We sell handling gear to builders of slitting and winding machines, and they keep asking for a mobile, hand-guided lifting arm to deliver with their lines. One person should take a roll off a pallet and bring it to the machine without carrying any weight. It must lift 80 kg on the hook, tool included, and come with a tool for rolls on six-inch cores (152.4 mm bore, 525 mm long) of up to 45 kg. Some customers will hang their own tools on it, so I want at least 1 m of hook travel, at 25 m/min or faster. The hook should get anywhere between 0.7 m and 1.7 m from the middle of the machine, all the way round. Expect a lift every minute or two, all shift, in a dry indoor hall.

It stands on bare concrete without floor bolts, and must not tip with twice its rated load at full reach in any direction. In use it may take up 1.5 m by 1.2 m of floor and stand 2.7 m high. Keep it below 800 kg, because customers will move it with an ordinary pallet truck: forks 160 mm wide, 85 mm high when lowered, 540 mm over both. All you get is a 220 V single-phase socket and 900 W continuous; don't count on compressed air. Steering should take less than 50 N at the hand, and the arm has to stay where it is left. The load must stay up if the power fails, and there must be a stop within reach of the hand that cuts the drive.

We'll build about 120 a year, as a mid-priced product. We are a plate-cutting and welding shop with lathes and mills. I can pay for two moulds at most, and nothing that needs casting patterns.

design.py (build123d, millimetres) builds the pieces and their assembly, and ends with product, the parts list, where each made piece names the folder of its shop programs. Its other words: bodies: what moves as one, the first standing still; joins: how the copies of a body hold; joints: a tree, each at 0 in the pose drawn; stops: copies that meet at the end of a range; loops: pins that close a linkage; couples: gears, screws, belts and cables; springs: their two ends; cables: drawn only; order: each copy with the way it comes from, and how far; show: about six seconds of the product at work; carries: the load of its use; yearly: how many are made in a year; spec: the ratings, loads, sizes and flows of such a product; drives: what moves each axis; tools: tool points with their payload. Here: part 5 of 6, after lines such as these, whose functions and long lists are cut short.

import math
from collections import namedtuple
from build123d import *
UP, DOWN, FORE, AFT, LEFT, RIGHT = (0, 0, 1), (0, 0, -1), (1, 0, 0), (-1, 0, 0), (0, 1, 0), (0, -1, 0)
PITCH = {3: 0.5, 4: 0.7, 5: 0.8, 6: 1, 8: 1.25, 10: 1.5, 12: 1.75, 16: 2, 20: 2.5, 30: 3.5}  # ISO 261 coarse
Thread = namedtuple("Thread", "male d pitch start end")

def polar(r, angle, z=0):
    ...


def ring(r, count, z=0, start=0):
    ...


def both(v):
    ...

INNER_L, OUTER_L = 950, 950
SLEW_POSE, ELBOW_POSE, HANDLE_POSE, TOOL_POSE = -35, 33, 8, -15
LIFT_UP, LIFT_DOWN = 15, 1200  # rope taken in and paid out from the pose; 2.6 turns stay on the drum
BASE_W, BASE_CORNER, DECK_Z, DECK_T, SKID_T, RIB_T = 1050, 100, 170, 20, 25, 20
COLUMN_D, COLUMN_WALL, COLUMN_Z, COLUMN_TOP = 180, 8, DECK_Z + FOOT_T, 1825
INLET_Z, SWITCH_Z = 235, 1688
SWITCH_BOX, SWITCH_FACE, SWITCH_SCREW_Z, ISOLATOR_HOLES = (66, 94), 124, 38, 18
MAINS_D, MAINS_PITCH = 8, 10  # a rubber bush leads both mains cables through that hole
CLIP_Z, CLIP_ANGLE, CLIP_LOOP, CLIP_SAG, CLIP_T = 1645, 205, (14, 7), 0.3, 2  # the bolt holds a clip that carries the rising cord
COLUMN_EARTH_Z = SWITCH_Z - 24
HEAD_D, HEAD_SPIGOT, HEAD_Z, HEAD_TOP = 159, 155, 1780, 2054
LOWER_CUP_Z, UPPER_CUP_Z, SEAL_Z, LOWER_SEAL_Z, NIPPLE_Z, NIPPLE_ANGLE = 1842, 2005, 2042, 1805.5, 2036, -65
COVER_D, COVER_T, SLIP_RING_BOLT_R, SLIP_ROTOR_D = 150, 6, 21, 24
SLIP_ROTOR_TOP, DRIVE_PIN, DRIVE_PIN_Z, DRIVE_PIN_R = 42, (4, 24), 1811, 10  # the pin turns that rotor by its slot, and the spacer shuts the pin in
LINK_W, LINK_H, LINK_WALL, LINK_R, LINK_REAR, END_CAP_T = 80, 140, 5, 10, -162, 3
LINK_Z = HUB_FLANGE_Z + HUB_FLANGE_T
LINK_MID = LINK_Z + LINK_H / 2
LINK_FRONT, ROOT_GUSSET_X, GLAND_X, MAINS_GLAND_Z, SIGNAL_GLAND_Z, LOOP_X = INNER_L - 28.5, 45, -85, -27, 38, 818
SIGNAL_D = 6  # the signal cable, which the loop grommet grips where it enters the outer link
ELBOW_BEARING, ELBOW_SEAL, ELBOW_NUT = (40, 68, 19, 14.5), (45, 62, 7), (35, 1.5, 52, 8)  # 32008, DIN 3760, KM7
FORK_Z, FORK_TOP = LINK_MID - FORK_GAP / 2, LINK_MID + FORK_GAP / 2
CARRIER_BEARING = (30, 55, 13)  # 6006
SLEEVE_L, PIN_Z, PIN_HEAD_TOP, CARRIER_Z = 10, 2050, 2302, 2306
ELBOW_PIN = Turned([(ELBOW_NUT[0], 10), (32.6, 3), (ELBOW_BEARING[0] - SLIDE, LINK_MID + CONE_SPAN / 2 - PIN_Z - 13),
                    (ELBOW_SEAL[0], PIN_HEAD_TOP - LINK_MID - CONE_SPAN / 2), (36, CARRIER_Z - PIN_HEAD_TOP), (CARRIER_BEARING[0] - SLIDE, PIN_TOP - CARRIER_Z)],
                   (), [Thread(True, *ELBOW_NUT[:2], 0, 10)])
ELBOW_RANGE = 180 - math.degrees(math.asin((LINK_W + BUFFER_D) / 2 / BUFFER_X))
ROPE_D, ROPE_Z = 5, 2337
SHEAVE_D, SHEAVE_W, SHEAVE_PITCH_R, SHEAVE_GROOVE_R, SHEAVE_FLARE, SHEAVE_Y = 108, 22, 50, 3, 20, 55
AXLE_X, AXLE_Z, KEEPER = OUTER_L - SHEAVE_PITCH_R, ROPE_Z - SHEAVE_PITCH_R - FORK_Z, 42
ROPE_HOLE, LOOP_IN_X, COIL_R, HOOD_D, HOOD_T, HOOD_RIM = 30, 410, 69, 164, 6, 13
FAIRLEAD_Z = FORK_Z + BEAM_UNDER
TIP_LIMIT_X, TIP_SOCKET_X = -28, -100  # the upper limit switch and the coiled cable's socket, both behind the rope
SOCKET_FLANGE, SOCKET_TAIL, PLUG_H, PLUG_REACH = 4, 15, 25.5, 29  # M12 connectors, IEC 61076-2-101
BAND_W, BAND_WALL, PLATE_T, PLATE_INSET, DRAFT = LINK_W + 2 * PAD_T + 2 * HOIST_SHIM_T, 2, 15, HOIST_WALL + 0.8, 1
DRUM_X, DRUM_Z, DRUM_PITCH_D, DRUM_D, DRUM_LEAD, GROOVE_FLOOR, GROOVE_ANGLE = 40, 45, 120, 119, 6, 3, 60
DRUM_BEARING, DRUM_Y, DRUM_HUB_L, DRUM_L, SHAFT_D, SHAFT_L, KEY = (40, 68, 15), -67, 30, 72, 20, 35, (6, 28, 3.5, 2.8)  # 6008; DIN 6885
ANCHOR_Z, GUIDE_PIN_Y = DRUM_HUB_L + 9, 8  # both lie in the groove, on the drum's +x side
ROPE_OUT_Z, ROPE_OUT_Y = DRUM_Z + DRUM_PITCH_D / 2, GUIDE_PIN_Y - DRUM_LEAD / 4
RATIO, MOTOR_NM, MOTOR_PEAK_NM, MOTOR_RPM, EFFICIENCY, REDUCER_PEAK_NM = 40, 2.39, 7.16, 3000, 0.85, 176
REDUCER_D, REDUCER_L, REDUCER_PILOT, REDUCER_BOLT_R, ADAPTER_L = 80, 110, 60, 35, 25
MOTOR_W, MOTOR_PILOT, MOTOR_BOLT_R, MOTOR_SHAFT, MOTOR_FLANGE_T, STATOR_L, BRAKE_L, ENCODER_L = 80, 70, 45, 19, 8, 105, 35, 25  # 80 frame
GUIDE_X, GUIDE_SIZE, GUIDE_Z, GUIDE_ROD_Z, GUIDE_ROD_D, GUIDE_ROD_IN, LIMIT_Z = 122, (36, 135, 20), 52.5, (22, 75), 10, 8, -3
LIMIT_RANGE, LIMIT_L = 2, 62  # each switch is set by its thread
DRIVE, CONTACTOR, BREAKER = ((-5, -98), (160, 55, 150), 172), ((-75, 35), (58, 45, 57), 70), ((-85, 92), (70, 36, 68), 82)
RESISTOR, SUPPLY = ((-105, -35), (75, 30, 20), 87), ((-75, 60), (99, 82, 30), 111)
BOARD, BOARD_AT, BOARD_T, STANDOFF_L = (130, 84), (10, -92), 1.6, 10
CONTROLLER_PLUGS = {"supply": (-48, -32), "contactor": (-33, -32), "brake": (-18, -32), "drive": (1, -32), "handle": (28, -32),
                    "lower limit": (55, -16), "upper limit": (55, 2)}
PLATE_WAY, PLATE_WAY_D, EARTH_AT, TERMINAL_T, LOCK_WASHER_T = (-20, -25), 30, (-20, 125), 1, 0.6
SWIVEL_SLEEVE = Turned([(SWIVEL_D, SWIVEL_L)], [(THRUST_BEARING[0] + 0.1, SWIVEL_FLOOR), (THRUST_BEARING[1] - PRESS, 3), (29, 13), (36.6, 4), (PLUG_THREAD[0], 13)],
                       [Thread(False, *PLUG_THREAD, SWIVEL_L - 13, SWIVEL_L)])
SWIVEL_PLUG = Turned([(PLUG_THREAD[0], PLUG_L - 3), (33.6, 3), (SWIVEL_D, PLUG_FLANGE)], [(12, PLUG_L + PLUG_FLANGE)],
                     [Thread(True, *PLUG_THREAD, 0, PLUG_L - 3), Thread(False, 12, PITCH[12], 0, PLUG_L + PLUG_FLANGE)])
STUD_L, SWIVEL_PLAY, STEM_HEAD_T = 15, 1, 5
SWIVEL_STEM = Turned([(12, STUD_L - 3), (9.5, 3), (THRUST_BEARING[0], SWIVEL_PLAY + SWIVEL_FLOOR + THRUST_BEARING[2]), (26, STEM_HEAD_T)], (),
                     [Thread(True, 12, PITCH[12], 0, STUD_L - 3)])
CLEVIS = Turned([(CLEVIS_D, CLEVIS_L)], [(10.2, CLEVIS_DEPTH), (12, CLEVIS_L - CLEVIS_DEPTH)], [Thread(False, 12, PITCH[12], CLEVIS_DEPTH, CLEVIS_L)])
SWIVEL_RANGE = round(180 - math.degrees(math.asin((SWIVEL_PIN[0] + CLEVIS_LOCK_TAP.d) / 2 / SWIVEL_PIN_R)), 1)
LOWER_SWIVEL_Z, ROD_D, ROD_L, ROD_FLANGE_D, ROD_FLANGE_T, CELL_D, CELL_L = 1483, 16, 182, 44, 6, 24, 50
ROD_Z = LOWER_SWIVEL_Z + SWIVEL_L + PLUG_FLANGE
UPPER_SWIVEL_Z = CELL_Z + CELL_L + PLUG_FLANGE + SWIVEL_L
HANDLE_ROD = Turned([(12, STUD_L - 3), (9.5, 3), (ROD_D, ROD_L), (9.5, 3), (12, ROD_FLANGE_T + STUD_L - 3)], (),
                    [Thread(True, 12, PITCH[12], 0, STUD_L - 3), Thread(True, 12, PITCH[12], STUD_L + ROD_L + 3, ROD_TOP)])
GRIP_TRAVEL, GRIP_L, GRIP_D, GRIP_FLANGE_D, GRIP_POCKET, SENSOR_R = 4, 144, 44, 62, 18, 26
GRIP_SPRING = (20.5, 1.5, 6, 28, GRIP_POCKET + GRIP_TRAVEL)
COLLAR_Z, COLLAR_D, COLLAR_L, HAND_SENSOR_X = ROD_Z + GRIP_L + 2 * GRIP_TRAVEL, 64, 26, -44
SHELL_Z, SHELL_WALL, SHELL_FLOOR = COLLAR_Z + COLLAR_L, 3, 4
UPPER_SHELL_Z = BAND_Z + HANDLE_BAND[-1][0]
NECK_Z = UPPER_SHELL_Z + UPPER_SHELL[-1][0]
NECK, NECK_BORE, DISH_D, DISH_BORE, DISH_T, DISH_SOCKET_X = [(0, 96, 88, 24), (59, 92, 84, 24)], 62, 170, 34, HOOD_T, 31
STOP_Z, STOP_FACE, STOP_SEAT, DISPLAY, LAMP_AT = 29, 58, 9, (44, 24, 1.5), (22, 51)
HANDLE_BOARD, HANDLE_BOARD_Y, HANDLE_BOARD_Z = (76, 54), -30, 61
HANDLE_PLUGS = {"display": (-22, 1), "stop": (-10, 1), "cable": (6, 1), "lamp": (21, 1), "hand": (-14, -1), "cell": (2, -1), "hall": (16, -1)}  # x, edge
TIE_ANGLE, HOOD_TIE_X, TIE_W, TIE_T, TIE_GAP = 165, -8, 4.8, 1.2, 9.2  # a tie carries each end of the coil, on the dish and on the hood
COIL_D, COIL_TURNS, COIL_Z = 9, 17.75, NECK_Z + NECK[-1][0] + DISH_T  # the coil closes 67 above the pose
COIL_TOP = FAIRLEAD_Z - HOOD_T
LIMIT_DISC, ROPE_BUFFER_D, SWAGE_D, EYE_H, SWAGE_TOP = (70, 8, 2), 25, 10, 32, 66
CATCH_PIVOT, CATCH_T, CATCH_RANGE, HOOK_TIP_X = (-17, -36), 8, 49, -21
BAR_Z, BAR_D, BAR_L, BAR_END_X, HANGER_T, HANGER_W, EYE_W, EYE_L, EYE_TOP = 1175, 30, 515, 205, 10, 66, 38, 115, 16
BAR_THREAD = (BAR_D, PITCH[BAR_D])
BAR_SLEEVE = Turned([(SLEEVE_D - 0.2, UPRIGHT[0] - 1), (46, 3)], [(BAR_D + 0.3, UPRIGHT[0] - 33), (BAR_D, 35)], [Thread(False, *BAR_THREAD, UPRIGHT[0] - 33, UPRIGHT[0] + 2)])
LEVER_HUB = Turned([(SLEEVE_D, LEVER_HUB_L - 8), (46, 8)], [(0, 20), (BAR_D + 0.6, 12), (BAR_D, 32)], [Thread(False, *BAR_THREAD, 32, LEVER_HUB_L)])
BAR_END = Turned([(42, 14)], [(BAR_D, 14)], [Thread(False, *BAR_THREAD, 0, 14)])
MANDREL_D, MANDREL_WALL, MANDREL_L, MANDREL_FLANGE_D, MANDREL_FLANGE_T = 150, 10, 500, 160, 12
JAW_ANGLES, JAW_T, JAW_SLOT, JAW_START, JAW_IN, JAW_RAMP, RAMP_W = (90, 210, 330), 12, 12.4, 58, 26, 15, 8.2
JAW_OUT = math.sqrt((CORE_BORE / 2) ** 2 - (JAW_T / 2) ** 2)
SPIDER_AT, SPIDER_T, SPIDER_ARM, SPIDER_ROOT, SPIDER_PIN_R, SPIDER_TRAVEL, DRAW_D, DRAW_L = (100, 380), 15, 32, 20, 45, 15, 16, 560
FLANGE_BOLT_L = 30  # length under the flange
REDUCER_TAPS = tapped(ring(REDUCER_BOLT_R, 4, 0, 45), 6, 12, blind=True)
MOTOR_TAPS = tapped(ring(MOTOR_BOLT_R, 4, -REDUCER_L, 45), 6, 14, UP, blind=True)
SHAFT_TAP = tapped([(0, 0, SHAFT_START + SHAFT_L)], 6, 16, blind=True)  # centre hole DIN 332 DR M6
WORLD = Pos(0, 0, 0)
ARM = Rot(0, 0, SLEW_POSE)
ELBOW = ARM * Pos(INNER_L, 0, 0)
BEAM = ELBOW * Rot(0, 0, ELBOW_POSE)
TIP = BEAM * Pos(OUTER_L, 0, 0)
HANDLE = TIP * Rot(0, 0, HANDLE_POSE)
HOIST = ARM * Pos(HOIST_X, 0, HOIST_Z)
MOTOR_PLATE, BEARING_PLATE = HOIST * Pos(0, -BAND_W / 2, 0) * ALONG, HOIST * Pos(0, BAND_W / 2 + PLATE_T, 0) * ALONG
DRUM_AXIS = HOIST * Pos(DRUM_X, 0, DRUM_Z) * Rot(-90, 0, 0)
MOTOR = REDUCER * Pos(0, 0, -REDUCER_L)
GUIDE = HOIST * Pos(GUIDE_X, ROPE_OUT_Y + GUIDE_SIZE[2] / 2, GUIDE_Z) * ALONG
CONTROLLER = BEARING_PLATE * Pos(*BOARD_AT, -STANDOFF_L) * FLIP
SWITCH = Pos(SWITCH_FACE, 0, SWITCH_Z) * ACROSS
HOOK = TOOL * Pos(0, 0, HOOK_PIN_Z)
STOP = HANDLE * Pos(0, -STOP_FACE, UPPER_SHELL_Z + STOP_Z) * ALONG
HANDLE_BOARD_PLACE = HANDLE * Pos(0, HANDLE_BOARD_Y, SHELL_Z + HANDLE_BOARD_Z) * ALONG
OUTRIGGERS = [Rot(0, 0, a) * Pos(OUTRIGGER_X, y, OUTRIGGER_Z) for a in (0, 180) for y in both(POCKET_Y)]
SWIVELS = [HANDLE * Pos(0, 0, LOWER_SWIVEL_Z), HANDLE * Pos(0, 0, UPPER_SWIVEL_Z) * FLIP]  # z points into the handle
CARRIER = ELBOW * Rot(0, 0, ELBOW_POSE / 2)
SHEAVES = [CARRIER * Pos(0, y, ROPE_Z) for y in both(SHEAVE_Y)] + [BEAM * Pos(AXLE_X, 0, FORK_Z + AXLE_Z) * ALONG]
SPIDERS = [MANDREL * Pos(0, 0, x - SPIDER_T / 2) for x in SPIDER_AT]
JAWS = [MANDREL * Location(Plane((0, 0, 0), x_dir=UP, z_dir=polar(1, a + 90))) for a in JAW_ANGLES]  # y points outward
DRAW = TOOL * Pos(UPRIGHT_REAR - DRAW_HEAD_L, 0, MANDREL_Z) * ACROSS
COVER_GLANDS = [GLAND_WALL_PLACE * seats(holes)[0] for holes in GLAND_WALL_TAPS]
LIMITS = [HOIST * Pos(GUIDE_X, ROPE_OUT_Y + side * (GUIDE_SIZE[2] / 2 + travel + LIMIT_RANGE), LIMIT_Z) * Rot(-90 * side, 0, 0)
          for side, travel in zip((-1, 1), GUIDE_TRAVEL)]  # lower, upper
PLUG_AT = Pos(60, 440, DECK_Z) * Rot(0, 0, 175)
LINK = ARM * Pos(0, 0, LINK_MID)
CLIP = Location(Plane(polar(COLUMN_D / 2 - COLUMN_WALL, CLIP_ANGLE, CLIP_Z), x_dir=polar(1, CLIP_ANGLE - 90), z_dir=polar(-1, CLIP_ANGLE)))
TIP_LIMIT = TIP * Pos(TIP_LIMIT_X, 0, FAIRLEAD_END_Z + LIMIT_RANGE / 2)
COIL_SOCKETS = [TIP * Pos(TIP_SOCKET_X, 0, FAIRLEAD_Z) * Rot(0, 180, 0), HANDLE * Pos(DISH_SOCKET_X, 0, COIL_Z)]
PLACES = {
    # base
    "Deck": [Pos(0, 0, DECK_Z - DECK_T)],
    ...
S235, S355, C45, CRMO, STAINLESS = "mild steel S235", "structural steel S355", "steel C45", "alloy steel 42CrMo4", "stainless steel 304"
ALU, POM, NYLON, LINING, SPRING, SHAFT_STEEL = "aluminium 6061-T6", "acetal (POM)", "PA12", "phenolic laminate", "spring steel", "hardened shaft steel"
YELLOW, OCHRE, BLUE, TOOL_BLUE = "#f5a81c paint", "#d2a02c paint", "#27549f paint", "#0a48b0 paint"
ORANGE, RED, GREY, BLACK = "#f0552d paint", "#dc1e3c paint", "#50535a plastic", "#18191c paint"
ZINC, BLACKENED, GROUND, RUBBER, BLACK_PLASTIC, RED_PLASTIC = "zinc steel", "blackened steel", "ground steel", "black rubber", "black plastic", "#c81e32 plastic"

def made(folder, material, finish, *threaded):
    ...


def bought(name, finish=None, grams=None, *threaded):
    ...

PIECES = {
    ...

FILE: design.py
    "Elbow pin": made("elbow_pin", CRMO, BLACKENED, *ELBOW_PIN.threads),
    "Elbow cup": bought("taper roller bearing 32008, 40 x 68 x 19", GROUND, 90),
    "Elbow cone": bought("taper roller bearing 32008, 40 x 68 x 19", GROUND, 180),
    "Elbow cap": made("elbow_cap", C45, YELLOW),
    "Elbow shim": made("elbow_shim", C45, BLACKENED),
    "Elbow seal": bought("rotary shaft seal 45 x 62 x 7, NBR", RUBBER, 15),
    "Elbow cap screw": bought("ISO10642 M5x20", ZINC),
    "Elbow shield": bought("Nilos ring 32008 XJV", ZINC, 8),
    "Elbow pad": made("elbow_pad", LINING, "#5a3a22 plastic"),
    "Pad pin": bought("grooved pin ISO 8740 6 x 24", GROUND, 5.3),
    "Elbow spring": made("elbow_spring", SPRING, "spring steel"),
    "Elbow adjuster": bought("ISO4026 M10x10", ZINC),
    "Elbow sleeve": made("elbow_sleeve", C45, BLACKENED),
    "Elbow nut": bought("self-locking shaft nut KM7, M35x1.5", BLACKENED, 60, Thread(False, *ELBOW_NUT[:2], 0, ELBOW_NUT[3])),
    "Sheave plate": made("sheave_plate", S355, ZINC),
    "Carrier ring": made("carrier_ring", S235, ZINC),
    "Carrier ring screw": bought("ISO10642 M4x12", ZINC),
    "Carrier outer ring": bought("ball bearing 6006-2RS, 30 x 55 x 13", GROUND, 72),
    "Carrier inner ring": bought("ball bearing 6006-2RS, 30 x 55 x 13", GROUND, 45),
    "Carrier washer": made("carrier_washer", C45, ZINC),
    "Carrier screw": bought("ISO10642 M8x20", ZINC),
    "Sheave": made("sheave", POM, "#dcd8c8 plastic"),
    "Sheave outer ring": bought("BEARING 6202"),
    "Sheave inner ring": bought("BEARING 6202"),
    "Sheave circlip": bought("bore circlip DIN 472 35 x 1.5, groove 37 x 1.6", BLACKENED, 3.3) | {"material": SPRING},
    "Sheave bush": made("sheave_bush", C45, ZINC),
    "Sheave washer": made("sheave_washer", C45, ZINC),
    "Sheave screw": bought("ISO4762 M10x40", ZINC),
    "Cheek": made("cheek", S355, YELLOW),
    "Buffer": bought("stop roller 40 x 32, polyurethane on a steel core, stud M10", "#b9b49c plastic", 150, Thread(True, 10, 1.5, -10, 0)),
    "Beam side": made("beam_side", S355, YELLOW),
    "Doubler": made("doubler", S355, YELLOW),
    "Top strip": made("top_strip", S355, YELLOW),
    "Bottom strip": made("bottom_strip", S355, YELLOW),
    "Root web": made("root_web", S355, YELLOW),
    "Throat strip": made("throat_strip", S355, YELLOW),
    "Nose strip": made("nose_strip", S355, YELLOW),
    "Loop grommet": bought("rubber strain-relief grommet for a 20 mm hole in a 5 mm wall, one 6 mm cable", RUBBER, 3) | {"material": "rubber"},
    "Tip bush": made("tip_bush", C45, ZINC),
    "Tip spacer": made("tip_spacer", C45, ZINC),
    "Axle washer": bought("large washer ISO7093 M10, 30 x 2.5", ZINC, 12),
    "Axle screw": bought("ISO4762 M10x90", BLACKENED),
    "Axle nut": bought("ISO7040 M10", ZINC),
    "Rope keeper": bought("ISO4762 M5x80", ZINC),
    "Keeper nut": bought("ISO7040 M5", ZINC),
    "Tip cap": made("tip_cap", "steel DC01", YELLOW),
    "Tip cap screw": bought("ISO7380 M4x8", ZINC),
    "Coil hood": made("coil_hood", NYLON, BLACK),
    "Hood screw": bought("ISO7380 M5x12", ZINC),
    "Fairlead": made("fairlead", CRMO, BLACKENED),
    "Coiled cable": bought("screened polyurethane spiral cable 8 x 0.22 mm2, 9 mm, coil 147, extends to 1.6 m", RUBBER, 720) | {"material": "TPU", "flexible": True},
    "Coil socket": bought("M12 panel socket with hexagon flange, A-coded, 8 pins, M16x1.5, with leads, 30 V, 2 A", "nickel", 21,
                          Thread(True, 16, 1.5, -SOCKET_TAIL, 0), Thread(False, 12, 1, SOCKET_FLANGE - 9, SOCKET_FLANGE)),
    "Socket nut": bought("hex lock nut M16x1.5, 19 across flats, 3 high", "nickel", 2.8, Thread(False, 16, 1.5, 0, 3)),
    "Coil plug": bought("circular cable plug M12 A, 8 pins, angled, for cable of 8 to 10 mm, 30 V, 2 A", BLACK_PLASTIC, 28, Thread(True, 12, 1, -8, 0)),
    "Motor plate": made("motor_plate", ALU, ORANGE),
    "Bearing plate": made("bearing_plate", ALU, ORANGE),
    "Hoist post": made("hoist_post", ALU, "aluminium"),
    "Post screw": bought("hex flange bolt M8 x 30, class 8.8, zinc plated, DIN 6921", ZINC, 20.3, Thread(True, 8, PITCH[8], -FLANGE_BOLT_L, -2.5)),
    "Hoist bolt": bought("ISO4762 M10x30", BLACKENED),
    "Hoist shim": made("hoist_shim", STAINLESS, "stainless steel"),
    "Gland wall": made("gland_wall", ALU, "#50535a paint"),
    "Gland wall screw": bought("ISO4762 M4x25", ZINC),
    "Hatch lid": made("hatch_lid", "steel DC01", ORANGE),
    "Hatch screw": bought("ISO7380 M5x16", ZINC),
    "Hoist band": made("hoist_band", "steel DC01", ORANGE),
    "Rope funnel": made("rope_funnel", POM, "#c8323c plastic"),
    "Funnel ring": made("funnel_ring", STAINLESS, "stainless steel"),
    "Funnel screw": bought("ISO7380 M4x16", ZINC),
    "Funnel nut": bought("ISO4032 M4", ZINC),
    "Motor cover": made("motor_cover", "PC-ABS V0", GREY),
    "Control cover": made("control_cover", "PC-ABS V0", GREY),
    "Cover screw": bought("ISO7380 M4x12", ZINC),
    "Reducer housing": bought("planetary reducer PLE80, 40:1, 110 N m", "aluminium", 1500, REDUCER_TAPS, MOTOR_TAPS),
    "Reducer output": bought("planetary reducer PLE80, 40:1, 110 N m", GROUND, 750, SHAFT_TAP),
    "Reducer input": bought("planetary reducer PLE80, 40:1, 110 N m", GROUND, 400),
    "Reducer screw": bought("ISO4762 M6x25", BLACKENED),
    "Shaft key": bought("parallel key DIN6885 A 6 x 6 x 28", GROUND, 7.5),
    "Motor stator": bought("AC servo motor 750 W 220 V 3000 rpm, 80 frame, with 24 V 3.2 N m brake and absolute encoder", BLACK, 1900),
    "Motor rotor": bought("AC servo motor 750 W 220 V 3000 rpm, 80 frame, with 24 V 3.2 N m brake and absolute encoder", GROUND, 900),
    "Motor brake": bought("AC servo motor 750 W 220 V 3000 rpm, 80 frame, with 24 V 3.2 N m brake and absolute encoder", "aluminium", 700),
    "Motor encoder": bought("AC servo motor 750 W 220 V 3000 rpm, 80 frame, with 24 V 3.2 N m brake and absolute encoder", BLACK_PLASTIC, 130),
    "Motor screw": bought("ISO4762 M6x20", BLACKENED),
    "Drum": made("drum", C45, BLACKENED),
    "Drum washer": bought("hardened shaft-end washer 6.4 x 25 x 4", BLACKENED, 14),
    "Drum screw": bought("ISO4762 M6x20", BLACKENED),
    "Rope clamp screw": bought("ISO4026 M6x8", ZINC),
    "Drum inner ring": bought("ball bearing 6008-2RS, 40 x 68 x 15", GROUND, 70),
    "Drum outer ring": bought("ball bearing 6008-2RS, 40 x 68 x 15", GROUND, 120),
    "Guide rod": made("guide_rod", STAINLESS, "stainless steel"),
    "Rope guide": made("rope_guide", POM, "white plastic"),
    "Guide pin": bought("grooved pin ISO 8745 3 x 30", GROUND, 1.7),
    "Guide flag": bought("grooved pin ISO 8740 8 x 20", GROUND, 7.8),
    "Limit switch": bought("inductive limit switch M12, PNP NC, 24 V, 2 mm", "nickel", 30, Thread(True, 12, 1, 0, LIMIT_L)),
    "Limit nut": bought("ISO4035 M12x1", ZINC),
    "Servo drive": bought("servo drive 750 W, 220 V single-phase, 5 A, 15 A peak, RS-485, with brake output and overtravel inputs", "#30343a plastic", 1100),
    "Contactor": bought("contactor 2-pole 12 A 250 V, coil 24 V 3 W", "light grey plastic", 200),
    "Breaker": bought("circuit breaker 2-pole C10, 250 V", "white plastic", 220),
    "Braking resistor": bought("braking resistor 50 ohm 100 W, aluminium housed", "aluminium", 110),
    "Power supply": bought("enclosed power supply 220 V to 24 V 50 W, 2.2 A, with mounting ears", "aluminium", 240),
    "Unit screw": bought("ISO4762 M4x10", ZINC),
    "Earth terminal": bought("ring terminal M5 for the earth wire", "tin", 0.5),
    "Earth washer": bought("toothed lock washer DIN 6797 A 5.3", ZINC, 0.3),
    "Earth screw": bought("ISO4762 M5x10", ZINC),
    "Standoff": bought("male-female hexagon standoff M3 x 10 + 6", "brass", 2, Thread(True, 3, 0.5, -6, 0), Thread(False, 3, 0.5, STANDOFF_L - 7, STANDOFF_L)),
    "Controller board": made("controller_board", "FR4", "green"),
    "Board screw": bought("ISO7380 M3x6", ZINC),
    "Swivel sleeve": made("swivel_sleeve", C45, ZINC, *SWIVEL_SLEEVE.threads),
    "Thrust housing washer": bought("thrust ball bearing 51102, 15 x 28 x 9", GROUND, 9),
    "Thrust balls": bought("thrust ball bearing 51102, 15 x 28 x 9", GROUND, 6),
    "Thrust shaft washer": bought("thrust ball bearing 51102, 15 x 28 x 9", GROUND, 9),
    "Swivel stem": made("swivel_stem", CRMO, ZINC, *SWIVEL_STEM.threads),
    "Swivel plug": made("swivel_plug", C45, ZINC, *SWIVEL_PLUG.threads),
    "Clevis": made("clevis", CRMO, ZINC, *CLEVIS.threads),
    "Clevis lock screw": bought("ISO4026 M5x10", ZINC),
    "Swivel stop screw": bought("ISO4026 M5x16", ZINC),
    "Swivel stop pin": bought("grooved pin ISO 8740 4 x 20", GROUND, 2),
    "Cross pin": bought("clevis pin ISO2341 B 8 x 35, 2 mm cross hole, zinc-plated", ZINC, 17.2),
    "Cross pin washer": bought("ISO7089 M8", ZINC),
    "Split pin": bought("split pin 2 x 16 to ISO 1234, zinc-plated, its legs bent round", ZINC, 0.4) | {"material": S235, "flexible": True},
    "Rope eye": bought("swaged eye terminal for 5 mm wire rope", "stainless steel", 70),
    "Rope buffer": bought("cellular polyurethane spring tube 25 x 10, cut to length", BLACK_PLASTIC, 40) | {"material": "foam"},
    "Limit disc": made("limit_disc", S235, ZINC),
    "Handle rod": made("handle_rod", SHAFT_STEEL, GROUND, *HANDLE_ROD.threads),
    "Rod flange": made("rod_flange", S235, ZINC),
    "Tension cell": bought("inline tension load cell 200 kg, M12, 2 mV/V", "stainless steel", 160, Thread(False, 12, 1.75, 0, STUD_L + 3), Thread(True, 12, 1.75, CELL_L, CELL_L + STUD_L)),
    "Grip": made("grip", NYLON, BLACK),
    "Ball bush": bought("linear ball bush KH1630, 16 x 24 x 30", GROUND, 27),
    "Grip spring": made("grip_spring", SPRING, "spring steel"),
    "Grip magnet": bought("MAGNET 6x3"),
    "Collar": made("collar", NYLON, BLACK),
    "Grip pin": bought("ISO2338 4x24"),
    "Hall sensor": bought("linear Hall sensor 5 V in a 6 mm barrel", BLACK_PLASTIC, 3),
    "Hand sensor": bought("diffuse infrared sensor 8 mm, 24 V, NPN", "nickel", 10),
    "Collar insert": bought("INSERT M4x8"),
    "Collar screw": bought("ISO4762 M4x18", ZINC),
    "Lower shell": made("lower_shell", NYLON, ORANGE),
    "Handle board": made("handle_board", "FR4", "green"),
    "Handle board screw": bought("TAPPING 2.9x9.5", ZINC),
    "Handle band": made("handle_band", NYLON, "#2b2e35 paint"),
    "Display": bought("OLED display with touch keys, I2C, 5 V, self-adhesive", "#14161a plastic", 6),
    "Lamp": bought("LED 3", "white plastic"),
    "Upper shell": made("upper_shell", NYLON, ORANGE),
    "Shell insert": bought("INSERT M4x8"),
    "Shell screw": bought("ISO4762 M4x70", ZINC),
    "Stop button": bought("emergency stop button 16 mm, 26 mm head, twist release, 2 NC, 24 V 3 A", BLACK_PLASTIC, 10, Thread(True, 16, 1, -14, 0)),
    "Stop button head": bought("emergency stop button 16 mm, 26 mm head, twist release, 2 NC, 24 V 3 A", RED_PLASTIC, 6),
    "Stop button nut": bought("hex lock nut M16x1, 19 across flats, 2.5 high", ZINC, 3, Thread(False, 16, 1, 0, 2.5)),
    "Handle neck": made("handle_neck", NYLON, BLACK),
    "Coil dish": made("coil_dish", NYLON, BLACK),
    "Neck screw": bought("ISO4762 M4x70", ZINC),
    "Cable tie": bought("cable tie 4.8 x 200, nylon, 220 N", BLACK_PLASTIC, 0.5) | {"material": "PA6", "flexible": True},
    "Hook": bought("forged grade 80 lifting hook with tang and spring latch, EN 1677-2, 500 kg", RED, 560),
    "Hook catch": bought("forged grade 80 lifting hook with tang and spring latch, EN 1677-2, 500 kg", RED, 30),
    "Hanger": made("hanger", S355, ZINC),
    "Hanger nut": bought("thin nut ISO 4035 M30", ZINC, 110, Thread(False, *BAR_THREAD, 0, 15)),
    "Top bar": bought("studding DIN 976 M30 x 515, 8.8", ZINC, 2350, Thread(True, *BAR_THREAD, 0, BAR_L)),
    "Bar end": made("bar_end", C45, ZINC, *BAR_END.threads),
    "Bar end screw": bought("ISO4026 M6x6", ZINC),
    "Bar sleeve": made("bar_sleeve", S355, TOOL_BLUE, *BAR_SLEEVE.threads),

    "Lever hub": made("lever_hub", S355, ZINC, *LEVER_HUB.threads),
    "Lever hub screw": bought("ISO4026 M6x6", ZINC),
    "Steering lever": made("steering_lever", S355, ZINC),
    "Upright": made("upright", S355, TOOL_BLUE),
    "Upright cap": made("upright_cap", S235, TOOL_BLUE),
    "Stiffener": made("stiffener", S235, ZINC),
    "Stiffener screw": bought("ISO7380 M5x10", ZINC),
    "Steady handle": made("steady_handle", C45, ZINC),
    "Steady sleeve": made("steady_sleeve", S235, TOOL_BLUE),
    "Steady block": made("steady_block", ALU, "aluminium"),
    "Steady screw": bought("ISO4762 M10x150", ZINC),
    "Upper bracket": made("upper_bracket", S235, TOOL_BLUE),
    "Lower bracket": made("lower_bracket", S235, TOOL_BLUE),
    "Bracket screw": bought("ISO4017 M10x70", ZINC),
    "Bracket nut": bought("ISO4032 M10", ZINC),
    "Draw key": bought("steel T-handle hexagon key 10 x 140", ZINC, 170),
    "Mandrel flange": made("mandrel_flange", S355, TOOL_BLUE),
    "Mandrel tube": made("mandrel_tube", ALU, "aluminium"),
    "Mandrel screw": bought("ISO4762 M5x20", ZINC),
    "Mandrel nose": made("mandrel_nose", POM, "white plastic"),
    "Nose screw": bought("ISO4762 M5x16", ZINC),
    "Spider": made("spider", S355, ZINC),
    "Spider pin": bought("grooved pin ISO 8745 8 x 32", GROUND, 12.6),
    "Jaw": made("jaw", ALU, "aluminium"),
    "Draw screw": bought("studding DIN 976 M16 x 560, 8.8", ZINC, 745, Thread(True, DRAW_D, PITCH[DRAW_D], -DRAW_L, 0)),
    "Draw head": made("draw_head", C45, ZINC),
    "Draw pin": bought("slotted spring pin ISO 8752 5 x 24, heavy duty", BLACKENED, 2.3),
    "Thrust plate": made("thrust_plate", ALU, "aluminium"),
    "Thrust plate screw": bought("ISO4762 M4x16", ZINC),
    "Roll core": bought("roll of aluminium foil on a six-inch glass-fibre core", "#eeeeea plastic", 3400) | {"prop": True},
    "Roll film": bought("roll of aluminium foil on a six-inch glass-fibre core", "#c9cbd2 plastic", 13800) | {"prop": True},
}


# ================================================================ how it is joined and how it moves
def copies(*names):
    """Every copy of the pieces named; a name with a number stands for that copy."""
    return [c for name in names for c in ([f"{name}-{k + 1}" for k in range(len(PLACES[name]))] if name in PLACES else [name])]


def at(frame, x=0, y=0, z=0):
    return [round(v, 3) for v in (frame * Pos(x, y, z)).position]


def way(frame, direction=UP):
    return [round(v, 6) for v in ((frame * Pos(*direction)).position - frame.position).normalized()]


def join(how, first, *others):
    """Joins each copy of first to each of the others."""
    return [[a, b, how] for a in copies(first) for b in copies(*others)]


def pair(how, first, second):
    """Joins the copies of two pieces one to one."""
    return [[a, b, how] for a, b in zip(copies(first), copies(second))]


HOIST_PARTS = ["Motor plate", "Bearing plate", "Hoist post", "Post screw", "Hoist bolt", "Hoist band", "Funnel nut", "Rope funnel", "Funnel ring",
               "Funnel screw", "Motor cover", "Control cover", "Cover screw", "Reducer housing", "Reducer screw", "Motor stator", "Motor brake",
               "Motor encoder", "Motor screw", "Drum outer ring", "Guide rod", "Limit switch-1", "Limit switch-2", "Limit nut-1", "Limit nut-2",
               "Servo drive", "Contactor", "Breaker",
               "Braking resistor", "Power supply", "Unit screw", "Earth terminal-1", "Earth washer-1", "Earth screw-1", "Standoff", "Controller board", "Board screw",
               "Mains gland-3", "Signal gland-2", "Gland wall", "Gland wall screw", "Hatch lid", "Hatch screw", "Hoist shim"]
SWIVEL_PARTS = ["Swivel stem", "Thrust shaft washer", "Clevis", "Cross pin", "Cross pin washer", "Split pin"]
BODIES = {
    "base": ["Deck-1"],
    "isolator knob": copies("Isolator knob"),
    "inner link": copies("Spindle", "Slew plate", "Slew cone", "Slew nut", "Slip ring rotor", "Hub flange", "Hub bolt", "Inner tube", "End cap", "Root gusset",
                         "Hoist pad", "Friction block", "Friction block screw", "Slew pad", "Slew spring", "Friction adjuster", "Mains gland-2",
                         "Signal gland-1", "Elbow hub", "Lock block", "Lock block screw", "Pin lock screw", "Elbow pin", "Elbow cone", "Elbow sleeve",
                         "Elbow nut", "Carrier inner ring", "Carrier washer", "Carrier screw", "Drive ring", "Grommet-1", "Grommet-2", "Slew spacer",
                         "Drive pin", "Link lid", "Link lid screw", "Strike block", "Elbow shim", *HOIST_PARTS),
    "sheave carrier": copies("Sheave plate", "Carrier outer ring", "Sheave inner ring-1", "Sheave inner ring-2", "Sheave bush", "Sheave washer", "Sheave screw",
                             "Carrier ring", "Carrier ring screw"),
    "outer link": copies("Cheek", "Buffer", "Beam side", "Doubler", "Top strip", "Bottom strip", "Root web", "Throat strip", "Nose strip", "Elbow cup",
                         "Elbow cap", "Elbow seal", "Elbow cap screw", "Elbow pad", "Elbow spring", "Tip bush", "Tip spacer", "Sheave inner ring-3",
                         "Axle washer", "Axle screw", "Axle nut", "Rope keeper", "Keeper nut", "Tip cap", "Tip cap screw", "Coil hood", "Hood screw",
                         "Coiled cable", "Loop grommet", "Elbow shield", "Pad pin", "Elbow adjuster", "Fairlead", "Coil socket-1", "Coil plug-1", "Cable tie-2",
                         "Limit switch-3", "Limit nut-3"),
    **{f"sheave {k}": [f"Sheave-{k}", f"Sheave outer ring-{k}", f"Sheave circlip-{k}"] for k in (1, 2, 3)},
    "drum": copies("Drum", "Drum washer", "Drum screw", "Rope clamp screw", "Drum inner ring", "Shaft key-1", "Reducer output"),
    "motor rotor": copies("Motor rotor", "Reducer input", "Shaft key-2"),
    "rope guide": copies("Rope guide", "Guide pin", "Guide flag"),
    "rope end": copies("Rope eye", "Rope buffer", "Limit disc", "Swivel stop screw", *[f"{name}-2" for name in SWIVEL_PARTS]),
    "handle": copies("Swivel sleeve", "Swivel plug", "Thrust housing washer", "Thrust balls", "Handle rod", "Rod flange", "Tension cell", "Grip spring",
                     "Collar", "Grip pin", "Hall sensor", "Hand sensor", "Collar insert", "Collar screw", "Lower shell", "Handle board",
                     "Handle board screw", "Handle band", "Display", "Lamp", "Upper shell", "Shell insert", "Shell screw", "Stop button",
                     "Stop button nut", "Handle neck", "Coil dish", "Neck screw", "Cable tie-1", "Coil socket-2", "Socket nut", "Coil plug-2", "Swivel stop pin"),
    "grip": copies("Grip", "Grip magnet", "Ball bush"),
    "stop button": copies("Stop button head"),
    "tool": copies(*[f"{name}-1" for name in SWIVEL_PARTS], "Clevis lock screw", "Hook", "Hanger", "Hanger nut", "Top bar", "Bar end", "Bar end screw", "Bar sleeve",
                   "Lever hub", "Lever hub screw", "Steering lever", "Upright", "Upright cap", "Stiffener", "Stiffener screw", "Steady handle", "Steady sleeve", "Steady block", "Steady screw",
                   "Upper bracket", "Lower bracket", "Bracket screw", "Bracket nut", "Draw key", "Mandrel flange", "Mandrel tube", "Mandrel screw",
                   "Mandrel nose", "Nose screw", "Thrust plate", "Thrust plate screw", "Roll core", "Roll film"),
    "hook catch": copies("Hook catch"),
    "draw screw": copies("Draw screw", "Draw head", "Draw pin"),
    **{f"spider {k}": [f"Spider-{k}"] + copies("Spider pin")[3 * k - 3:3 * k] for k in (1, 2)},
    **{f"jaw {k}": [f"Jaw-{k}"] for k in (1, 2, 3)},
}

JOINS = [
    *join("weld", "Deck", "Inner rib", "Outer rib", "Base side"), *join("weld", "Middle skid", "Inner rib", "Outer rib", "Base side"),
    *join("weld", "Outer skid", "Inner rib", "Outer rib"), *pair("weld", "Outrigger", "Outrigger packer"), *join("snap", "Riser bush", "Column tube"),
    *join("weld", "Column tube", "Foot plate", "Column flange", "Foot gusset", "Flange gusset"),
    *join("weld", "Foot plate", "Foot gusset"), *join("weld", "Column flange", "Flange gusset"),
    *join("weld", "Head housing", "Head flange", "Head gusset"), *join("weld", "Head flange", "Head gusset"),
    *join("press", "Head housing", "Slew cup", "Slew seal"), *join("weld", "Spindle", "Slew plate"), *join("press", "Spindle", "Drive pin"),
    *join("press", "Drive ring", "Spindle", "Slip ring rotor"), *join("press", "Sheave plate", "Carrier outer ring"),
    *join("weld", "Inner tube", "Hub flange", "End cap", "Root gusset", "Hoist pad", "Elbow hub", "Strike block"), *join("weld", "Hub flange", "Root gusset"),
    *join("weld", "Beam side", "Cheek", "Top strip", "Bottom strip", "Root web", "Throat strip", "Nose strip"), *pair("weld", "Beam side", "Doubler"),
    *join("weld", "Cheek", "Doubler"), *pair("press", "Cheek", "Elbow cup"), *pair("press", "Elbow cap", "Elbow seal"),
    *pair("press", "Sheave", "Sheave outer ring"), *pair("snap", "Sheave circlip", "Sheave"), *pair("press", "Swivel sleeve", "Thrust housing washer"),
    *join("press", "Drum", "Drum inner ring"), *[[f"Cheek-{k // 2 + 1}", f"Pad pin-{k + 1}", "press"] for k in range(4)],
    *join("press", "Swivel sleeve-2", "Swivel stop pin"), *join("press", "Rope eye", "Rope buffer"), *join("glue", "Rope buffer", "Limit disc"),
    ["Grommet-1", "Inner tube-1", "snap"], ["Grommet-2", "Inner tube-1", "snap"], ["Loop grommet-1", "Bottom strip-1", "snap"],
    *join("press", "Rope guide", "Guide pin", "Guide flag"),
    *join("glue", "Collar", "Grip pin", "Hall sensor", "Hand sensor"), *join("glue", "Grip", "Grip magnet", "Ball bush"), *join("glue", "Handle band", "Display", "Lamp"),
    *join("press", "Collar", "Collar insert"), *join("press", "Upper shell", "Shell insert"),  # the knurled inserts are melted in
    *join("tie", "Cable tie-1", "Coil dish"), *join("tie", "Cable tie-2", "Coil hood"), *join("weld", "Lever hub", "Steering lever"),
    *join("press", "Draw head", "Draw pin"),
    *join("weld", "Upright", "Upright cap", "Bar sleeve", "Steady sleeve", "Upper bracket", "Lower bracket", "Mandrel flange"),
    *[[f"Spider-{k // 3 + 1}", f"Spider pin-{k + 1}", "press"] for k in range(6)],
    ["Rope eye-1", "Cross pin-2", "linked"], ["Hanger-1", "Hook-1", "rests"],
    ["Draw key-1", "Lower bracket-1", "rests"], ["Roll film-1", "Roll core-1", "linked"], ["Mains plug-1", "Deck-1", "rests"],
]

ROPE_PER_DEGREE = math.pi * DRUM_PITCH_D / 360
DRAW_TURNS = SPIDER_TRAVEL / PITCH[DRAW_D]
ELBOW_ENDS = [round(end - ELBOW_POSE, 1) for end in both(ELBOW_RANGE)]


def joint(name, kind, parent, child, frame, direction=UP, **more):
    return {"name": name, "type": kind, "on": parent, "moves": child, "at": at(frame), "axis": way(frame, direction), **more}


JOINTS = [
    joint("slew", "hinge", "base", "inner link", Pos(0, 0, UPPER_CUP_Z), holds_by=["Slew pad-1", "Brake disc-1"]),
    joint("elbow", "hinge", "inner link", "outer link", ELBOW * Pos(0, 0, LINK_MID), range=ELBOW_ENDS, holds_by=["Elbow pad-1", "Elbow hub-1"]),
    joint("drum", "hinge", "inner link", "drum", DRUM_AXIS, range=[round(v / ROPE_PER_DEGREE) for v in (-LIFT_UP, LIFT_DOWN)]),
    joint("motor rotor", "hinge", "inner link", "motor rotor", MOTOR),
    joint("rope guide", "slide", "inner link", "rope guide", GUIDE),
    joint("sheave carrier", "hinge", "inner link", "sheave carrier", CARRIER * Pos(0, 0, CARRIER_Z + CARRIER_BEARING[2] / 2)),
    joint("sheave 1", "hinge", "sheave carrier", "sheave 1", SHEAVES[0]),
    joint("sheave 2", "hinge", "sheave carrier", "sheave 2", SHEAVES[1]),
    joint("sheave 3", "hinge", "outer link", "sheave 3", SHEAVES[2]),
    joint("lift", "cord", "outer link", "rope end", TIP * Pos(0, 0, FAIRLEAD_Z), DOWN, range=[-LIFT_UP, LIFT_DOWN]),
    joint("rope swivel", "hinge", "rope end", "handle", SWIVELS[1], DOWN, range=both(SWIVEL_RANGE)),
    joint("grip", "slide", "handle", "grip", HANDLE * Pos(0, 0, ROD_Z), range=both(GRIP_TRAVEL)),
    joint("stop button", "slide", "handle", "stop button", STOP, DOWN, range=[0, 4], holds_by=["Stop button head-1", "Stop button-1"]),
    joint("isolator", "hinge", "base", "isolator knob", SWITCH, range=[0, 90], holds_by=["Isolator knob-1", "Isolator-1"]),
    joint("hook swivel", "hinge", "handle", "tool", SWIVELS[0]),
    joint("hook catch", "hinge", "tool", "hook catch", HOOK * Pos(CATCH_PIVOT[0], 0, CATCH_PIVOT[1]), RIGHT, range=[0, CATCH_RANGE], holds_by=["Hook catch-1", "Hook-1"]),
    joint("draw screw", "hinge", "tool", "draw screw", DRAW, range=[-360 * DRAW_TURNS, 0]),
    *[joint(f"spider {k + 1}", "slide", "tool", f"spider {k + 1}", place) for k, place in enumerate(SPIDERS)],
    *[joint(f"jaw {k + 1}", "slide", "tool", f"jaw {k + 1}", place * Pos(MANDREL_L / 2, JAW_OUT, 0), LEFT) for k, place in enumerate(JAWS)],
]
COUPLES = [
    {"follows": "motor rotor", "drive": "drum", "ratio": RATIO, "between": ["Reducer input-1", "Reducer output-1"], "unit": True},
    {"follows": "rope guide", "drive": "drum", "ratio": DRUM_LEAD / 360, "between": ["Guide pin-1", "Drum-1"]},
    {"follows": "sheave carrier", "drive": "elbow", "ratio": 0.5, "cable": True},
    {"follows": "lift", "drive": "drum", "ratio": ROPE_PER_DEGREE, "drum": "Drum-1"},
    *[{"follows": f"spider {k}", "drive": "draw screw", "ratio": -PITCH[DRAW_D] / 360, "between": [f"Spider-{k}", "Draw screw-1"]} for k in (1, 2)],
]
LOOPS = [{"type": "slot", "between": [f"jaw {k + 1}", f"spider {n + 1}"], "at": at(place, x, SPIDER_PIN_R), "axis": way(place),
          "along": way(place, polar(1, JAW_RAMP))} for k, place in enumerate(JAWS) for n, x in enumerate(SPIDER_AT)]
STOPS = [
    *[{"joint": "elbow", "at": end, "between": ["Buffer-1", "Strike block-1"]} for end in ELBOW_ENDS],
    *[{"joint": "rope swivel", "at": end, "between": ["Swivel stop pin-1", "Swivel stop screw-1"]} for end in both(SWIVEL_RANGE)],
    *[{"joint": "hook catch", "at": end, "between": ["Hook catch-1", "Hook-1"]} for end in (0, CATCH_RANGE)],
]
SPRINGS = [
    {"copy": "Grip spring-1", "from": ["handle", at(HANDLE, z=ROD_Z)], "to": ["grip", at(HANDLE, z=ROD_Z + GRIP_SPRING[4])]},
    {"copy": "Grip spring-2", "from": ["grip", at(HANDLE, z=COLLAR_Z - GRIP_SPRING[4])], "to": ["handle", at(HANDLE, z=COLLAR_Z)]},
    # The coiled cable stretches like a soft spring; its two tails are among the cables
    {"copy": "Coiled cable-1", "from": ["handle", at(TIP, z=COIL_Z)], "to": ["outer link", at(TIP, z=COIL_TOP)]},
]


# ================================================================ rope and wiring
def spots(frame, *rows):
    """Rows of x, y, z and heading in a frame, as points of a cable."""
    return [(Vector(at(frame, x, y, z)), Vector(way(frame, heading))) for x, y, z, heading in rows]


def arch(start, end, rise):
    """The top of the bow between a point that a lead leaves and one that it comes back down on."""
    (a, out), (b, _) = start[-1], end[0]
    step = (b - a).dot(out)
    return start + [((a + b) / 2 + out * (rise + abs(step) / 2), (b - a - out * step).normalized())] + end


def cable(d, finish, *legs):
    """Each leg is a body and the points that lie on it."""
    return {"d": d, "finish": finish, "through": [[body, list(p), list(heading)] for body, points in legs for p, heading in points]}


def terminal(name, k, heading):
    (_, (length, width, height), _), count = TERMINALS[name]
    return spots(PLACES[name][0], ((k - (count - 1) / 2) * (length - 4) / count, width / 2 - 5.5, height - 3, heading))


def plate_way(k):
    """One of six places in the cable way, from the motor's side of the hoist to the controller's."""
    x, y, _ = Vector(PLATE_WAY) + Vector(ring(9, 6)[k])
    return spots(MOTOR_PLATE, (x, y, PLATE_T + 3, DOWN), (x, y, -BAND_W - PLATE_T - 3, DOWN))


def controller_plug(name):
    return spots(CONTROLLER, (*CONTROLLER_PLUGS[name], BOARD_T + 7, DOWN))


def to_controller(k, name, rise):
    return arch(plate_way(k), controller_plug(name), rise)


def handle_plug(name):
    x, edge = HANDLE_PLUGS[name]
    return spots(HANDLE_BOARD_PLACE, (x, edge * HANDLE_BOARD[1] / 2, BOARD_T + 2.5, (0, -edge, 0)))


def hoist_lead(d, finish, points):
    return cable(d, finish, ("inner link", points))


def handle_lead(d, finish, plug, *rows, shift=0):
    points = spots(HANDLE * Pos(0, 0, SHELL_Z), *rows) + handle_plug(plug)
    return cable(d, finish, ("handle", [(p + Vector(way(HANDLE, FORE)) * shift, heading) for p, heading in points]))


TERMINALS = {"Servo drive": (DRIVE, 12), "Contactor": (CONTACTOR, 4), "Breaker": (BREAKER, 4), "Braking resistor": (RESISTOR, 2), "Power supply": (SUPPLY, 5)}
GREY_LEAD, EARTH_LEAD = "grey plastic", "#9ab82a plastic"
ROPE_AHEAD, ROPE_ASIDE = Vector(polar(SHEAVE_Y, 90 - ELBOW_POSE / 2)).X, Vector(polar(SHEAVE_Y, 90 - ELBOW_POSE / 2)).Y - SHEAVE_PITCH_R
WRAPS = [(*polar(DRUM_PITCH_D / 2 + 0.1, 45 * k, DRUM_Y + ANCHOR_Z + DRUM_LEAD * k / 8), polar(1, 45 * k + 90, DRUM_LEAD / math.pi / DRUM_PITCH_D))
         for k in range(1, round((ROPE_OUT_Y - DRUM_Y - ANCHOR_Z) / DRUM_LEAD * 8) + 1)]
POWER_SOCKET_Z, ENCODER_SOCKET_Z = PLATE_T + REDUCER_L + STATOR_L - 20, PLATE_T + REDUCER_L + STATOR_L + BRAKE_L + ENCODER_L / 2

# Rails
#   220 V, 6 A: plug, isolator on the column, slip ring (3 x 10 A), C10 breaker. From the breaker the contactor feeds the servo drive,
#     and a second lead the power supply. The earth core has a stud of its own on the column, and one on the motor plate.
#   24 V, 2.2 A: power supply to the controller board (2 A fuse): brake 0.5 A, contactor 0.13 A, limit switches, handle 0.15 A.
#   5 V, 0.1 A: a regulator on each board.
# Loads and inputs
#   Motor, 4.8 A and 14.4 A peak: servo drive (5 A, 15 A peak), 4 x 1 mm2. Encoder: servo drive, shielded lead. Braking resistor: servo drive.
#   Servo drive: RS-485, enable, brake output and two overtravel inputs on the controller's plug "drive". It trips if the bus is silent for
#     50 ms. Its own current limit is set to 75 N m at the drum: 1.25 kN on the rope, where 1.55 kN would tip the machine without outriggers.
#   Motor brake: plug "brake", through a relay that only the drive's brake output holds in, and a transistor; either one shuts it.
#   Contactor coil: a low-side transistor on the controller, plug "contactor".
#   Limit switches: plugs "lower limit" and "upper limit", and the one at the tip by a core of the signal cable. They work the drive's
#     overtravel inputs without the processor, which slows the hoist 100 before each end.
#   Handle board: 24 V, RS-485 and the stop loop from plug "handle", in the signal cable (10 x 0.22 mm2) and the coiled cable, which has an
#     M12 plug at each end.
#   Tension cell, Hall sensor, hand sensor, display and lamp: their plugs on the handle board.
#   Stop button: its two break contacts lie in the 24 V feed of contactor coil and brake, so it cuts the drive's mains and the brake closes.
CABLES = [
    # 19 x 7 wire rope: one length from the drum's anchor hole to the eye, drawn in two
    cable(ROPE_D, "stainless steel", ("drum", spots(DRUM_AXIS, *WRAPS))),
    cable(ROPE_D, "stainless steel",
          ("inner link", spots(HOIST, (DRUM_X, ROPE_OUT_Y, ROPE_OUT_Z + 0.1, FORE), (GUIDE_X + GUIDE_SIZE[0] / 2, ROPE_OUT_Y, ROPE_OUT_Z, FORE))
           + spots(ELBOW, (-ROPE_AHEAD, ROPE_ASIDE, ROPE_Z, FORE))),
          ("sheave carrier", spots(CARRIER, (0, SHEAVE_Y - SHEAVE_PITCH_R, ROPE_Z, FORE))),
          ("outer link", spots(BEAM, (ROPE_AHEAD, ROPE_ASIDE, ROPE_Z, FORE), (AXLE_X, 0, ROPE_Z, FORE), (OUTER_L, 0, FORK_Z + AXLE_Z, DOWN), (OUTER_L, 0, FAIRLEAD_Z, DOWN))),
          ("rope end", spots(PLACES["Rope eye"][0], (0, 0, SWAGE_TOP, DOWN)))),
    # mains; the cord is 5 m long, and is drawn short
    cable(MAINS_D, RUBBER, ("base", spots(PLUG_AT, (0, 0, 12, AFT)) + spots(
        WORLD, (130, 410, DECK_Z + 75, UP), (60, 385, DECK_Z + 150, AFT), (-10, 360, DECK_Z + 80, DOWN), (90, 330, DECK_Z + 5, FORE),
        (250, 270, DECK_Z + 6, (1, -1, 0)), (285, 120, DECK_Z + 20, (0, -1, 0.2)), (190, 5, INLET_Z - 4, (-1, -0.2, 0.1)),
        (COLUMN_D / 2 - 12, 0, INLET_Z, AFT), (10, 0, INLET_Z + 70, UP))
        + [(Vector(at(CLIP, CLIP_LOOP[0], 0, CLIP_LOOP[1])) + Vector(0, 0, z), Vector(UP)) for z in (-150, -7, 7)]
        + spots(WORLD, *[(x, y, SWITCH_Z - MAINS_PITCH / 2, heading) for x, y, heading in ((-42, -11, (1, 0.25, 0)), (50, 0, FORE), (SWITCH_FACE - 16, 0, FORE))]))),
    cable(MAINS_D, RUBBER, ("base", spots(WORLD, *[(x, 0, SWITCH_Z + MAINS_PITCH / 2, AFT) for x in (SWITCH_FACE - 16, 39)], (0, 0, HEAD_Z - COVER_T - 42, UP)))),
    cable(2.5, EARTH_LEAD, ("base", spots(WORLD, (SWITCH_FACE - 16, 13, SWITCH_Z - 8, AFT), (COLUMN_D / 2 + 7, 15, SWITCH_Z - 17, (-0.6, 0, -1)),
                                          (COLUMN_D / 2 + 1.5, 5.2, COLUMN_EARTH_Z, RIGHT)))),
    hoist_lead(MAINS_D, RUBBER, spots(ARM, (0, 0, HEAD_Z - COVER_T + SLIP_ROTOR_TOP, UP), (0, 0, LINK_Z + LINK_WALL, UP))
               + spots(LINK, (GLAND_X / 2, 8, MAINS_GLAND_Z, AFT), (GLAND_X, -30, MAINS_GLAND_Z, RIGHT), (GLAND_X, -80, MAINS_GLAND_Z, RIGHT))
               + spots(COVER_GLANDS[0], (0, 0, 30, DOWN), (0, 0, -150, DOWN)) + spots(MOTOR_PLATE, (-35, 45, 125, LEFT)) + terminal("Breaker", 3, DOWN)),
    hoist_lead(2.5, EARTH_LEAD, arch(terminal("Breaker", 3, (0.4, 0.2, 1)), spots(MOTOR_PLATE, (EARTH_AT[0] - 5.5, EARTH_AT[1], PLATE_T + 1, DOWN)), 18)),
    hoist_lead(6, RUBBER, arch(terminal("Breaker", 0, UP), terminal("Contactor", 0, DOWN), 28)),
    hoist_lead(6, RUBBER, arch(terminal("Contactor", 1, UP), terminal("Servo drive", 0, DOWN), 45)),
    hoist_lead(5, RUBBER, arch(arch(terminal("Breaker", 1, UP), plate_way(3), 35), terminal("Power supply", 1, DOWN), 35)),
    # motor
    hoist_lead(7, "orange plastic", terminal("Servo drive", 10, UP) + spots(
        MOTOR_PLATE, (100, 10, POWER_SOCKET_Z, LEFT), (100, 100, POWER_SOCKET_Z, LEFT), (70, 130, POWER_SOCKET_Z, AFT), (DRUM_X, DRUM_Z + 53, POWER_SOCKET_Z, RIGHT))),
    hoist_lead(5, "green plastic", terminal("Servo drive", 5, UP) + spots(
        MOTOR_PLATE, (-15, 20, ENCODER_SOCKET_Z - 10, LEFT), (-15, 90, ENCODER_SOCKET_Z - 6, LEFT), (12, 116, ENCODER_SOCKET_Z - 2, FORE),
        (DRUM_X, DRUM_Z + 44, ENCODER_SOCKET_Z, RIGHT))),
    *[hoist_lead(3, "white plastic", arch(terminal("Braking resistor", k, UP), terminal("Servo drive", 1 + k, DOWN), 30 - 8 * k)) for k in range(2)],
    # 24 V
    hoist_lead(4, GREY_LEAD, arch(terminal("Power supply", 3, UP), controller_plug("supply"), 28)),
    hoist_lead(4, GREY_LEAD, arch(terminal("Contactor", 3, UP), to_controller(2, "contactor", 26), 22)),
    hoist_lead(4, GREY_LEAD, spots(MOTOR_PLATE, (DRUM_X - 12, DRUM_Z + 47, POWER_SOCKET_Z, AFT), (-10, 70, POWER_SOCKET_Z - 30, DOWN), (-10, 25, 60, DOWN))
               + to_controller(1, "brake", 36)),
    hoist_lead(4, GREY_LEAD, terminal("Servo drive", 3, UP) + spots(MOTOR_PLATE, (-31, -56, 183, LEFT), (-25, -36, 155, DOWN)) + to_controller(4, "drive", 24)),
    hoist_lead(4, GREY_LEAD, arch(spots(LIMITS[0], (0, 0, LIMIT_L, UP)), to_controller(5, "lower limit", 36), 24)),
    hoist_lead(4, GREY_LEAD, arch(spots(LIMITS[1], (0, 0, LIMIT_L, UP)), controller_plug("upper limit"), 32)),
    # the tip's limit switch is joined to the signal cable on the back of the socket
    cable(4, GREY_LEAD, ("outer link", spots(TIP_LIMIT, (0, 0, LIMIT_L, UP), (-14, 0, LIMIT_L + 14, AFT))
                         + spots(TIP, (TIP_SOCKET_X + 4, 4, FAIRLEAD_Z + SOCKET_TAIL, DOWN)))),
    # signal cable, from the tip's socket along both links, with a slack loop under the elbow
    cable(SIGNAL_D, RUBBER,
          ("outer link", spots(TIP, (TIP_SOCKET_X - 2, 0, FAIRLEAD_Z + SOCKET_TAIL, UP), (TIP_SOCKET_X - 38, 0, FAIRLEAD_Z + 52, AFT))
           + spots(BEAM, (LOOP_IN_X + 45, 0, FAIRLEAD_Z + 50, AFT), (LOOP_IN_X, 0, FAIRLEAD_Z + 7, DOWN), (LOOP_IN_X, 0, FAIRLEAD_Z - 30, DOWN), (230, 0, 1985, AFT))),
          ("inner link", spots(ARM, (LOOP_X, 0, LINK_Z - 25, UP), (LOOP_X, 0, LINK_Z + 10, UP), (LOOP_X - 50, 0, LINK_Z + 60, AFT))
           + spots(LINK, (GLAND_X / 2, 8, SIGNAL_GLAND_Z, AFT), (GLAND_X, -30, SIGNAL_GLAND_Z, RIGHT), (GLAND_X, -80, SIGNAL_GLAND_Z, RIGHT))
           + spots(COVER_GLANDS[1], (0, 0, 30, DOWN), (0, 0, -20, DOWN)) + spots(MOTOR_PLATE, (105, 20, 80, RIGHT), (45, -25, 62, AFT))
           + to_controller(0, "handle", 48))),
    # the coiled cable's two tails
    cable(COIL_D, RUBBER, ("outer link", spots(TIP, *[(x, COIL_R, COIL_TOP - COIL_D / 2, AFT) for x in (0, -45)])
                           + spots(PLACES["Coil plug"][0], (0, PLUG_REACH, PLUG_H, RIGHT)))),
    cable(COIL_D, RUBBER, ("handle", spots(TIP, (-COIL_R, 0, COIL_Z + COIL_D / 2, LEFT)) + spots(PLACES["Cable tie"][0], (-TIE_W, 0, DISH_T + COIL_D / 2, AFT))
                           + spots(HANDLE, (-36, 49, COIL_Z + 7, (1, 0.4, 0.2)), (2, 55, COIL_Z + 22, (1, 0, 0.4))) + spots(PLACES["Coil plug"][1], (0, PLUG_REACH, PLUG_H, RIGHT)))),
    # handle; the socket's own lead has eight cores of 0.22 mm2
    cable(4, RUBBER, ("handle", spots(COIL_SOCKETS[1], (0, 0, -SOCKET_TAIL, DOWN)) + spots(
        HANDLE, (23, -14, NECK_Z + 4, DOWN), (23, -14, NECK_Z - 10, DOWN), (14, -32, UPPER_SWIVEL_Z + 6, (-0.3, -0.2, -1))) + handle_plug("cable"))),
    # Each of the stop button's two leads has two cores
    *[handle_lead(2, "red plastic", "stop", (-2, -33, UPPER_SHELL_Z + STOP_Z - 7.8 - SHELL_Z, DOWN), shift=x) for x in both(1.5)],
    handle_lead(2, GREY_LEAD, "display", (0, -59, 62, LEFT), (-8, -49, 76, UP), (-18, -48, 93, UP), (-21, -41, 101, LEFT)),
    *[handle_lead(1.2, "white plastic", "lamp", (LAMP_AT[0], -52, 83, LEFT), (LAMP_AT[0], -46, 91, UP), (LAMP_AT[0], -40, 99, LEFT), shift=x) for x in both(1.25)],
    handle_lead(2, GREY_LEAD, "hall", (0, SENSOR_R, -5.5, UP), (0, SENSOR_R, 9, UP), (14, 24, 21, FORE), (26, 0, 21, RIGHT), (19, -22, 21, (-0.3, -1, 0))),
    handle_lead(2, GREY_LEAD, "cell", (2, -CELL_D / 2, 20, RIGHT)),
    handle_lead(2, GREY_LEAD, "hand", (HAND_SENSOR_X, 0, -21, UP), (HAND_SENSOR_X, 0, 13, UP), (-32, -6, 24, (1, -0.8, 0)), (-18, -22, 21, (0.6, -1, 0))),
]


# ================================================================ order of assembly
def put(name, direction=UP, travel=60, *along):
    """Steps that bring each copy in from a direction of its own frame; like moves share a step. along: the other parts of a bought unit."""
    steps = {}
    for copy in copies(name):
        piece, _, number = copy.rpartition("-")
        heading = way(PLACES[piece][int(number) - 1], direction)
        step = steps.setdefault(tuple(round(v, 3) for v in heading), {"put": [], "from": heading, "travel": travel})
        step["put"] += [copy] + [f"{other}-{number}" for other in along]
    return list(steps.values())


def each(name, numbers, direction=UP, travel=60):
    """Like put, for some of the copies."""
    heading = way(PLACES[name][numbers[0] - 1], direction)
    return [{"put": [f"{name}-{k}" for k in numbers], "from": heading, "travel": travel}]


def start(name, *along):
    return [{"put": copies(name, *along)}]


def built(name, frame, direction, travel, *steps, drop=0, **more):
    """A group that is built aside and then brought in; with drop, it is let down by so much at the last."""
    heading = way(frame, direction)
    move = {"path": [[0, 0, drop], [v * travel for v in heading]]} if drop else {"from": heading, "travel": travel}
    return [{"group": name, "steps": sum(steps, [])}, {"put": ["@" + name], **move, **more}]


def sheave(k, *more):
    return [start(f"Sheave-{k}"), put(f"Sheave outer ring-{k}", UP, 25, "Sheave inner ring"), put(f"Sheave circlip-{k}", UP, 10), *more]


def earth_stud(k):
    return [put(f"Earth {name}-{k}", UP, 15) for name in ("terminal", "washer", "screw")]


def swivel(k, lock_screw):
    return [start(f"Swivel sleeve-{k}"), put(f"Thrust housing washer-{k}", UP, 40, "Thrust balls", "Thrust shaft washer"), put(f"Swivel stem-{k}", UP, 60),
            put(f"Swivel plug-{k}", UP, 20), put(f"Clevis-{k}", DOWN, 20), put(lock_screw, UP, 20)]


def cross_pin(k):
    return [put(f"Cross pin-{k}", UP, 40), put(f"Cross pin washer-{k}", UP, 12), [{"put": [f"Split pin-{k}"], "in_place": "opened"}]]


def tie(k):
    return [{"put": [f"Cable tie-{k}"], "in_place": "tied"}]


ORDER = sum([
    built("base", WORLD, UP, 100, start("Middle skid"), put("Inner rib", LEFT), put("Outer rib", LEFT), put("Base side", LEFT), put("Outer skid", DOWN), put("Deck"),
          put("Ballast", RIGHT, 660), put("Ballast screw"), put("Corner jack", DOWN, 40)),
    *[built(f"outrigger {k}", OUTRIGGERS[k - 1], FORE, 160, start(f"Outrigger-{k}"), put(f"Outrigger packer-{k}"),
            built(f"foot {k}", WORLD, DOWN, 40, start(f"Levelling foot-{k}"), put(f"Foot nut-{k}", DOWN, 40))) for k in (1, 2, 3, 4)], put("Outrigger screw", UP, 110),
    built("column", WORLD, UP, 60, start("Foot plate"), put("Column tube"), put("Foot gusset", FORE), put("Column flange"), put("Flange gusset", FORE)),
    put("Foot bolt"), put("Mains gland-1", UP, 20), *earth_stud(2), put("Riser bush", UP, 20), put("Clip bolt", UP, 25), put("Riser clip", UP, 20), put("Clip nut", UP, 20),
    built("isolator", WORLD, FORE, 40, start("Switch box"), put("Isolator", UP, 25, "Isolator knob"), put("Isolator screw", UP, 15)), put("Switch box screw"),
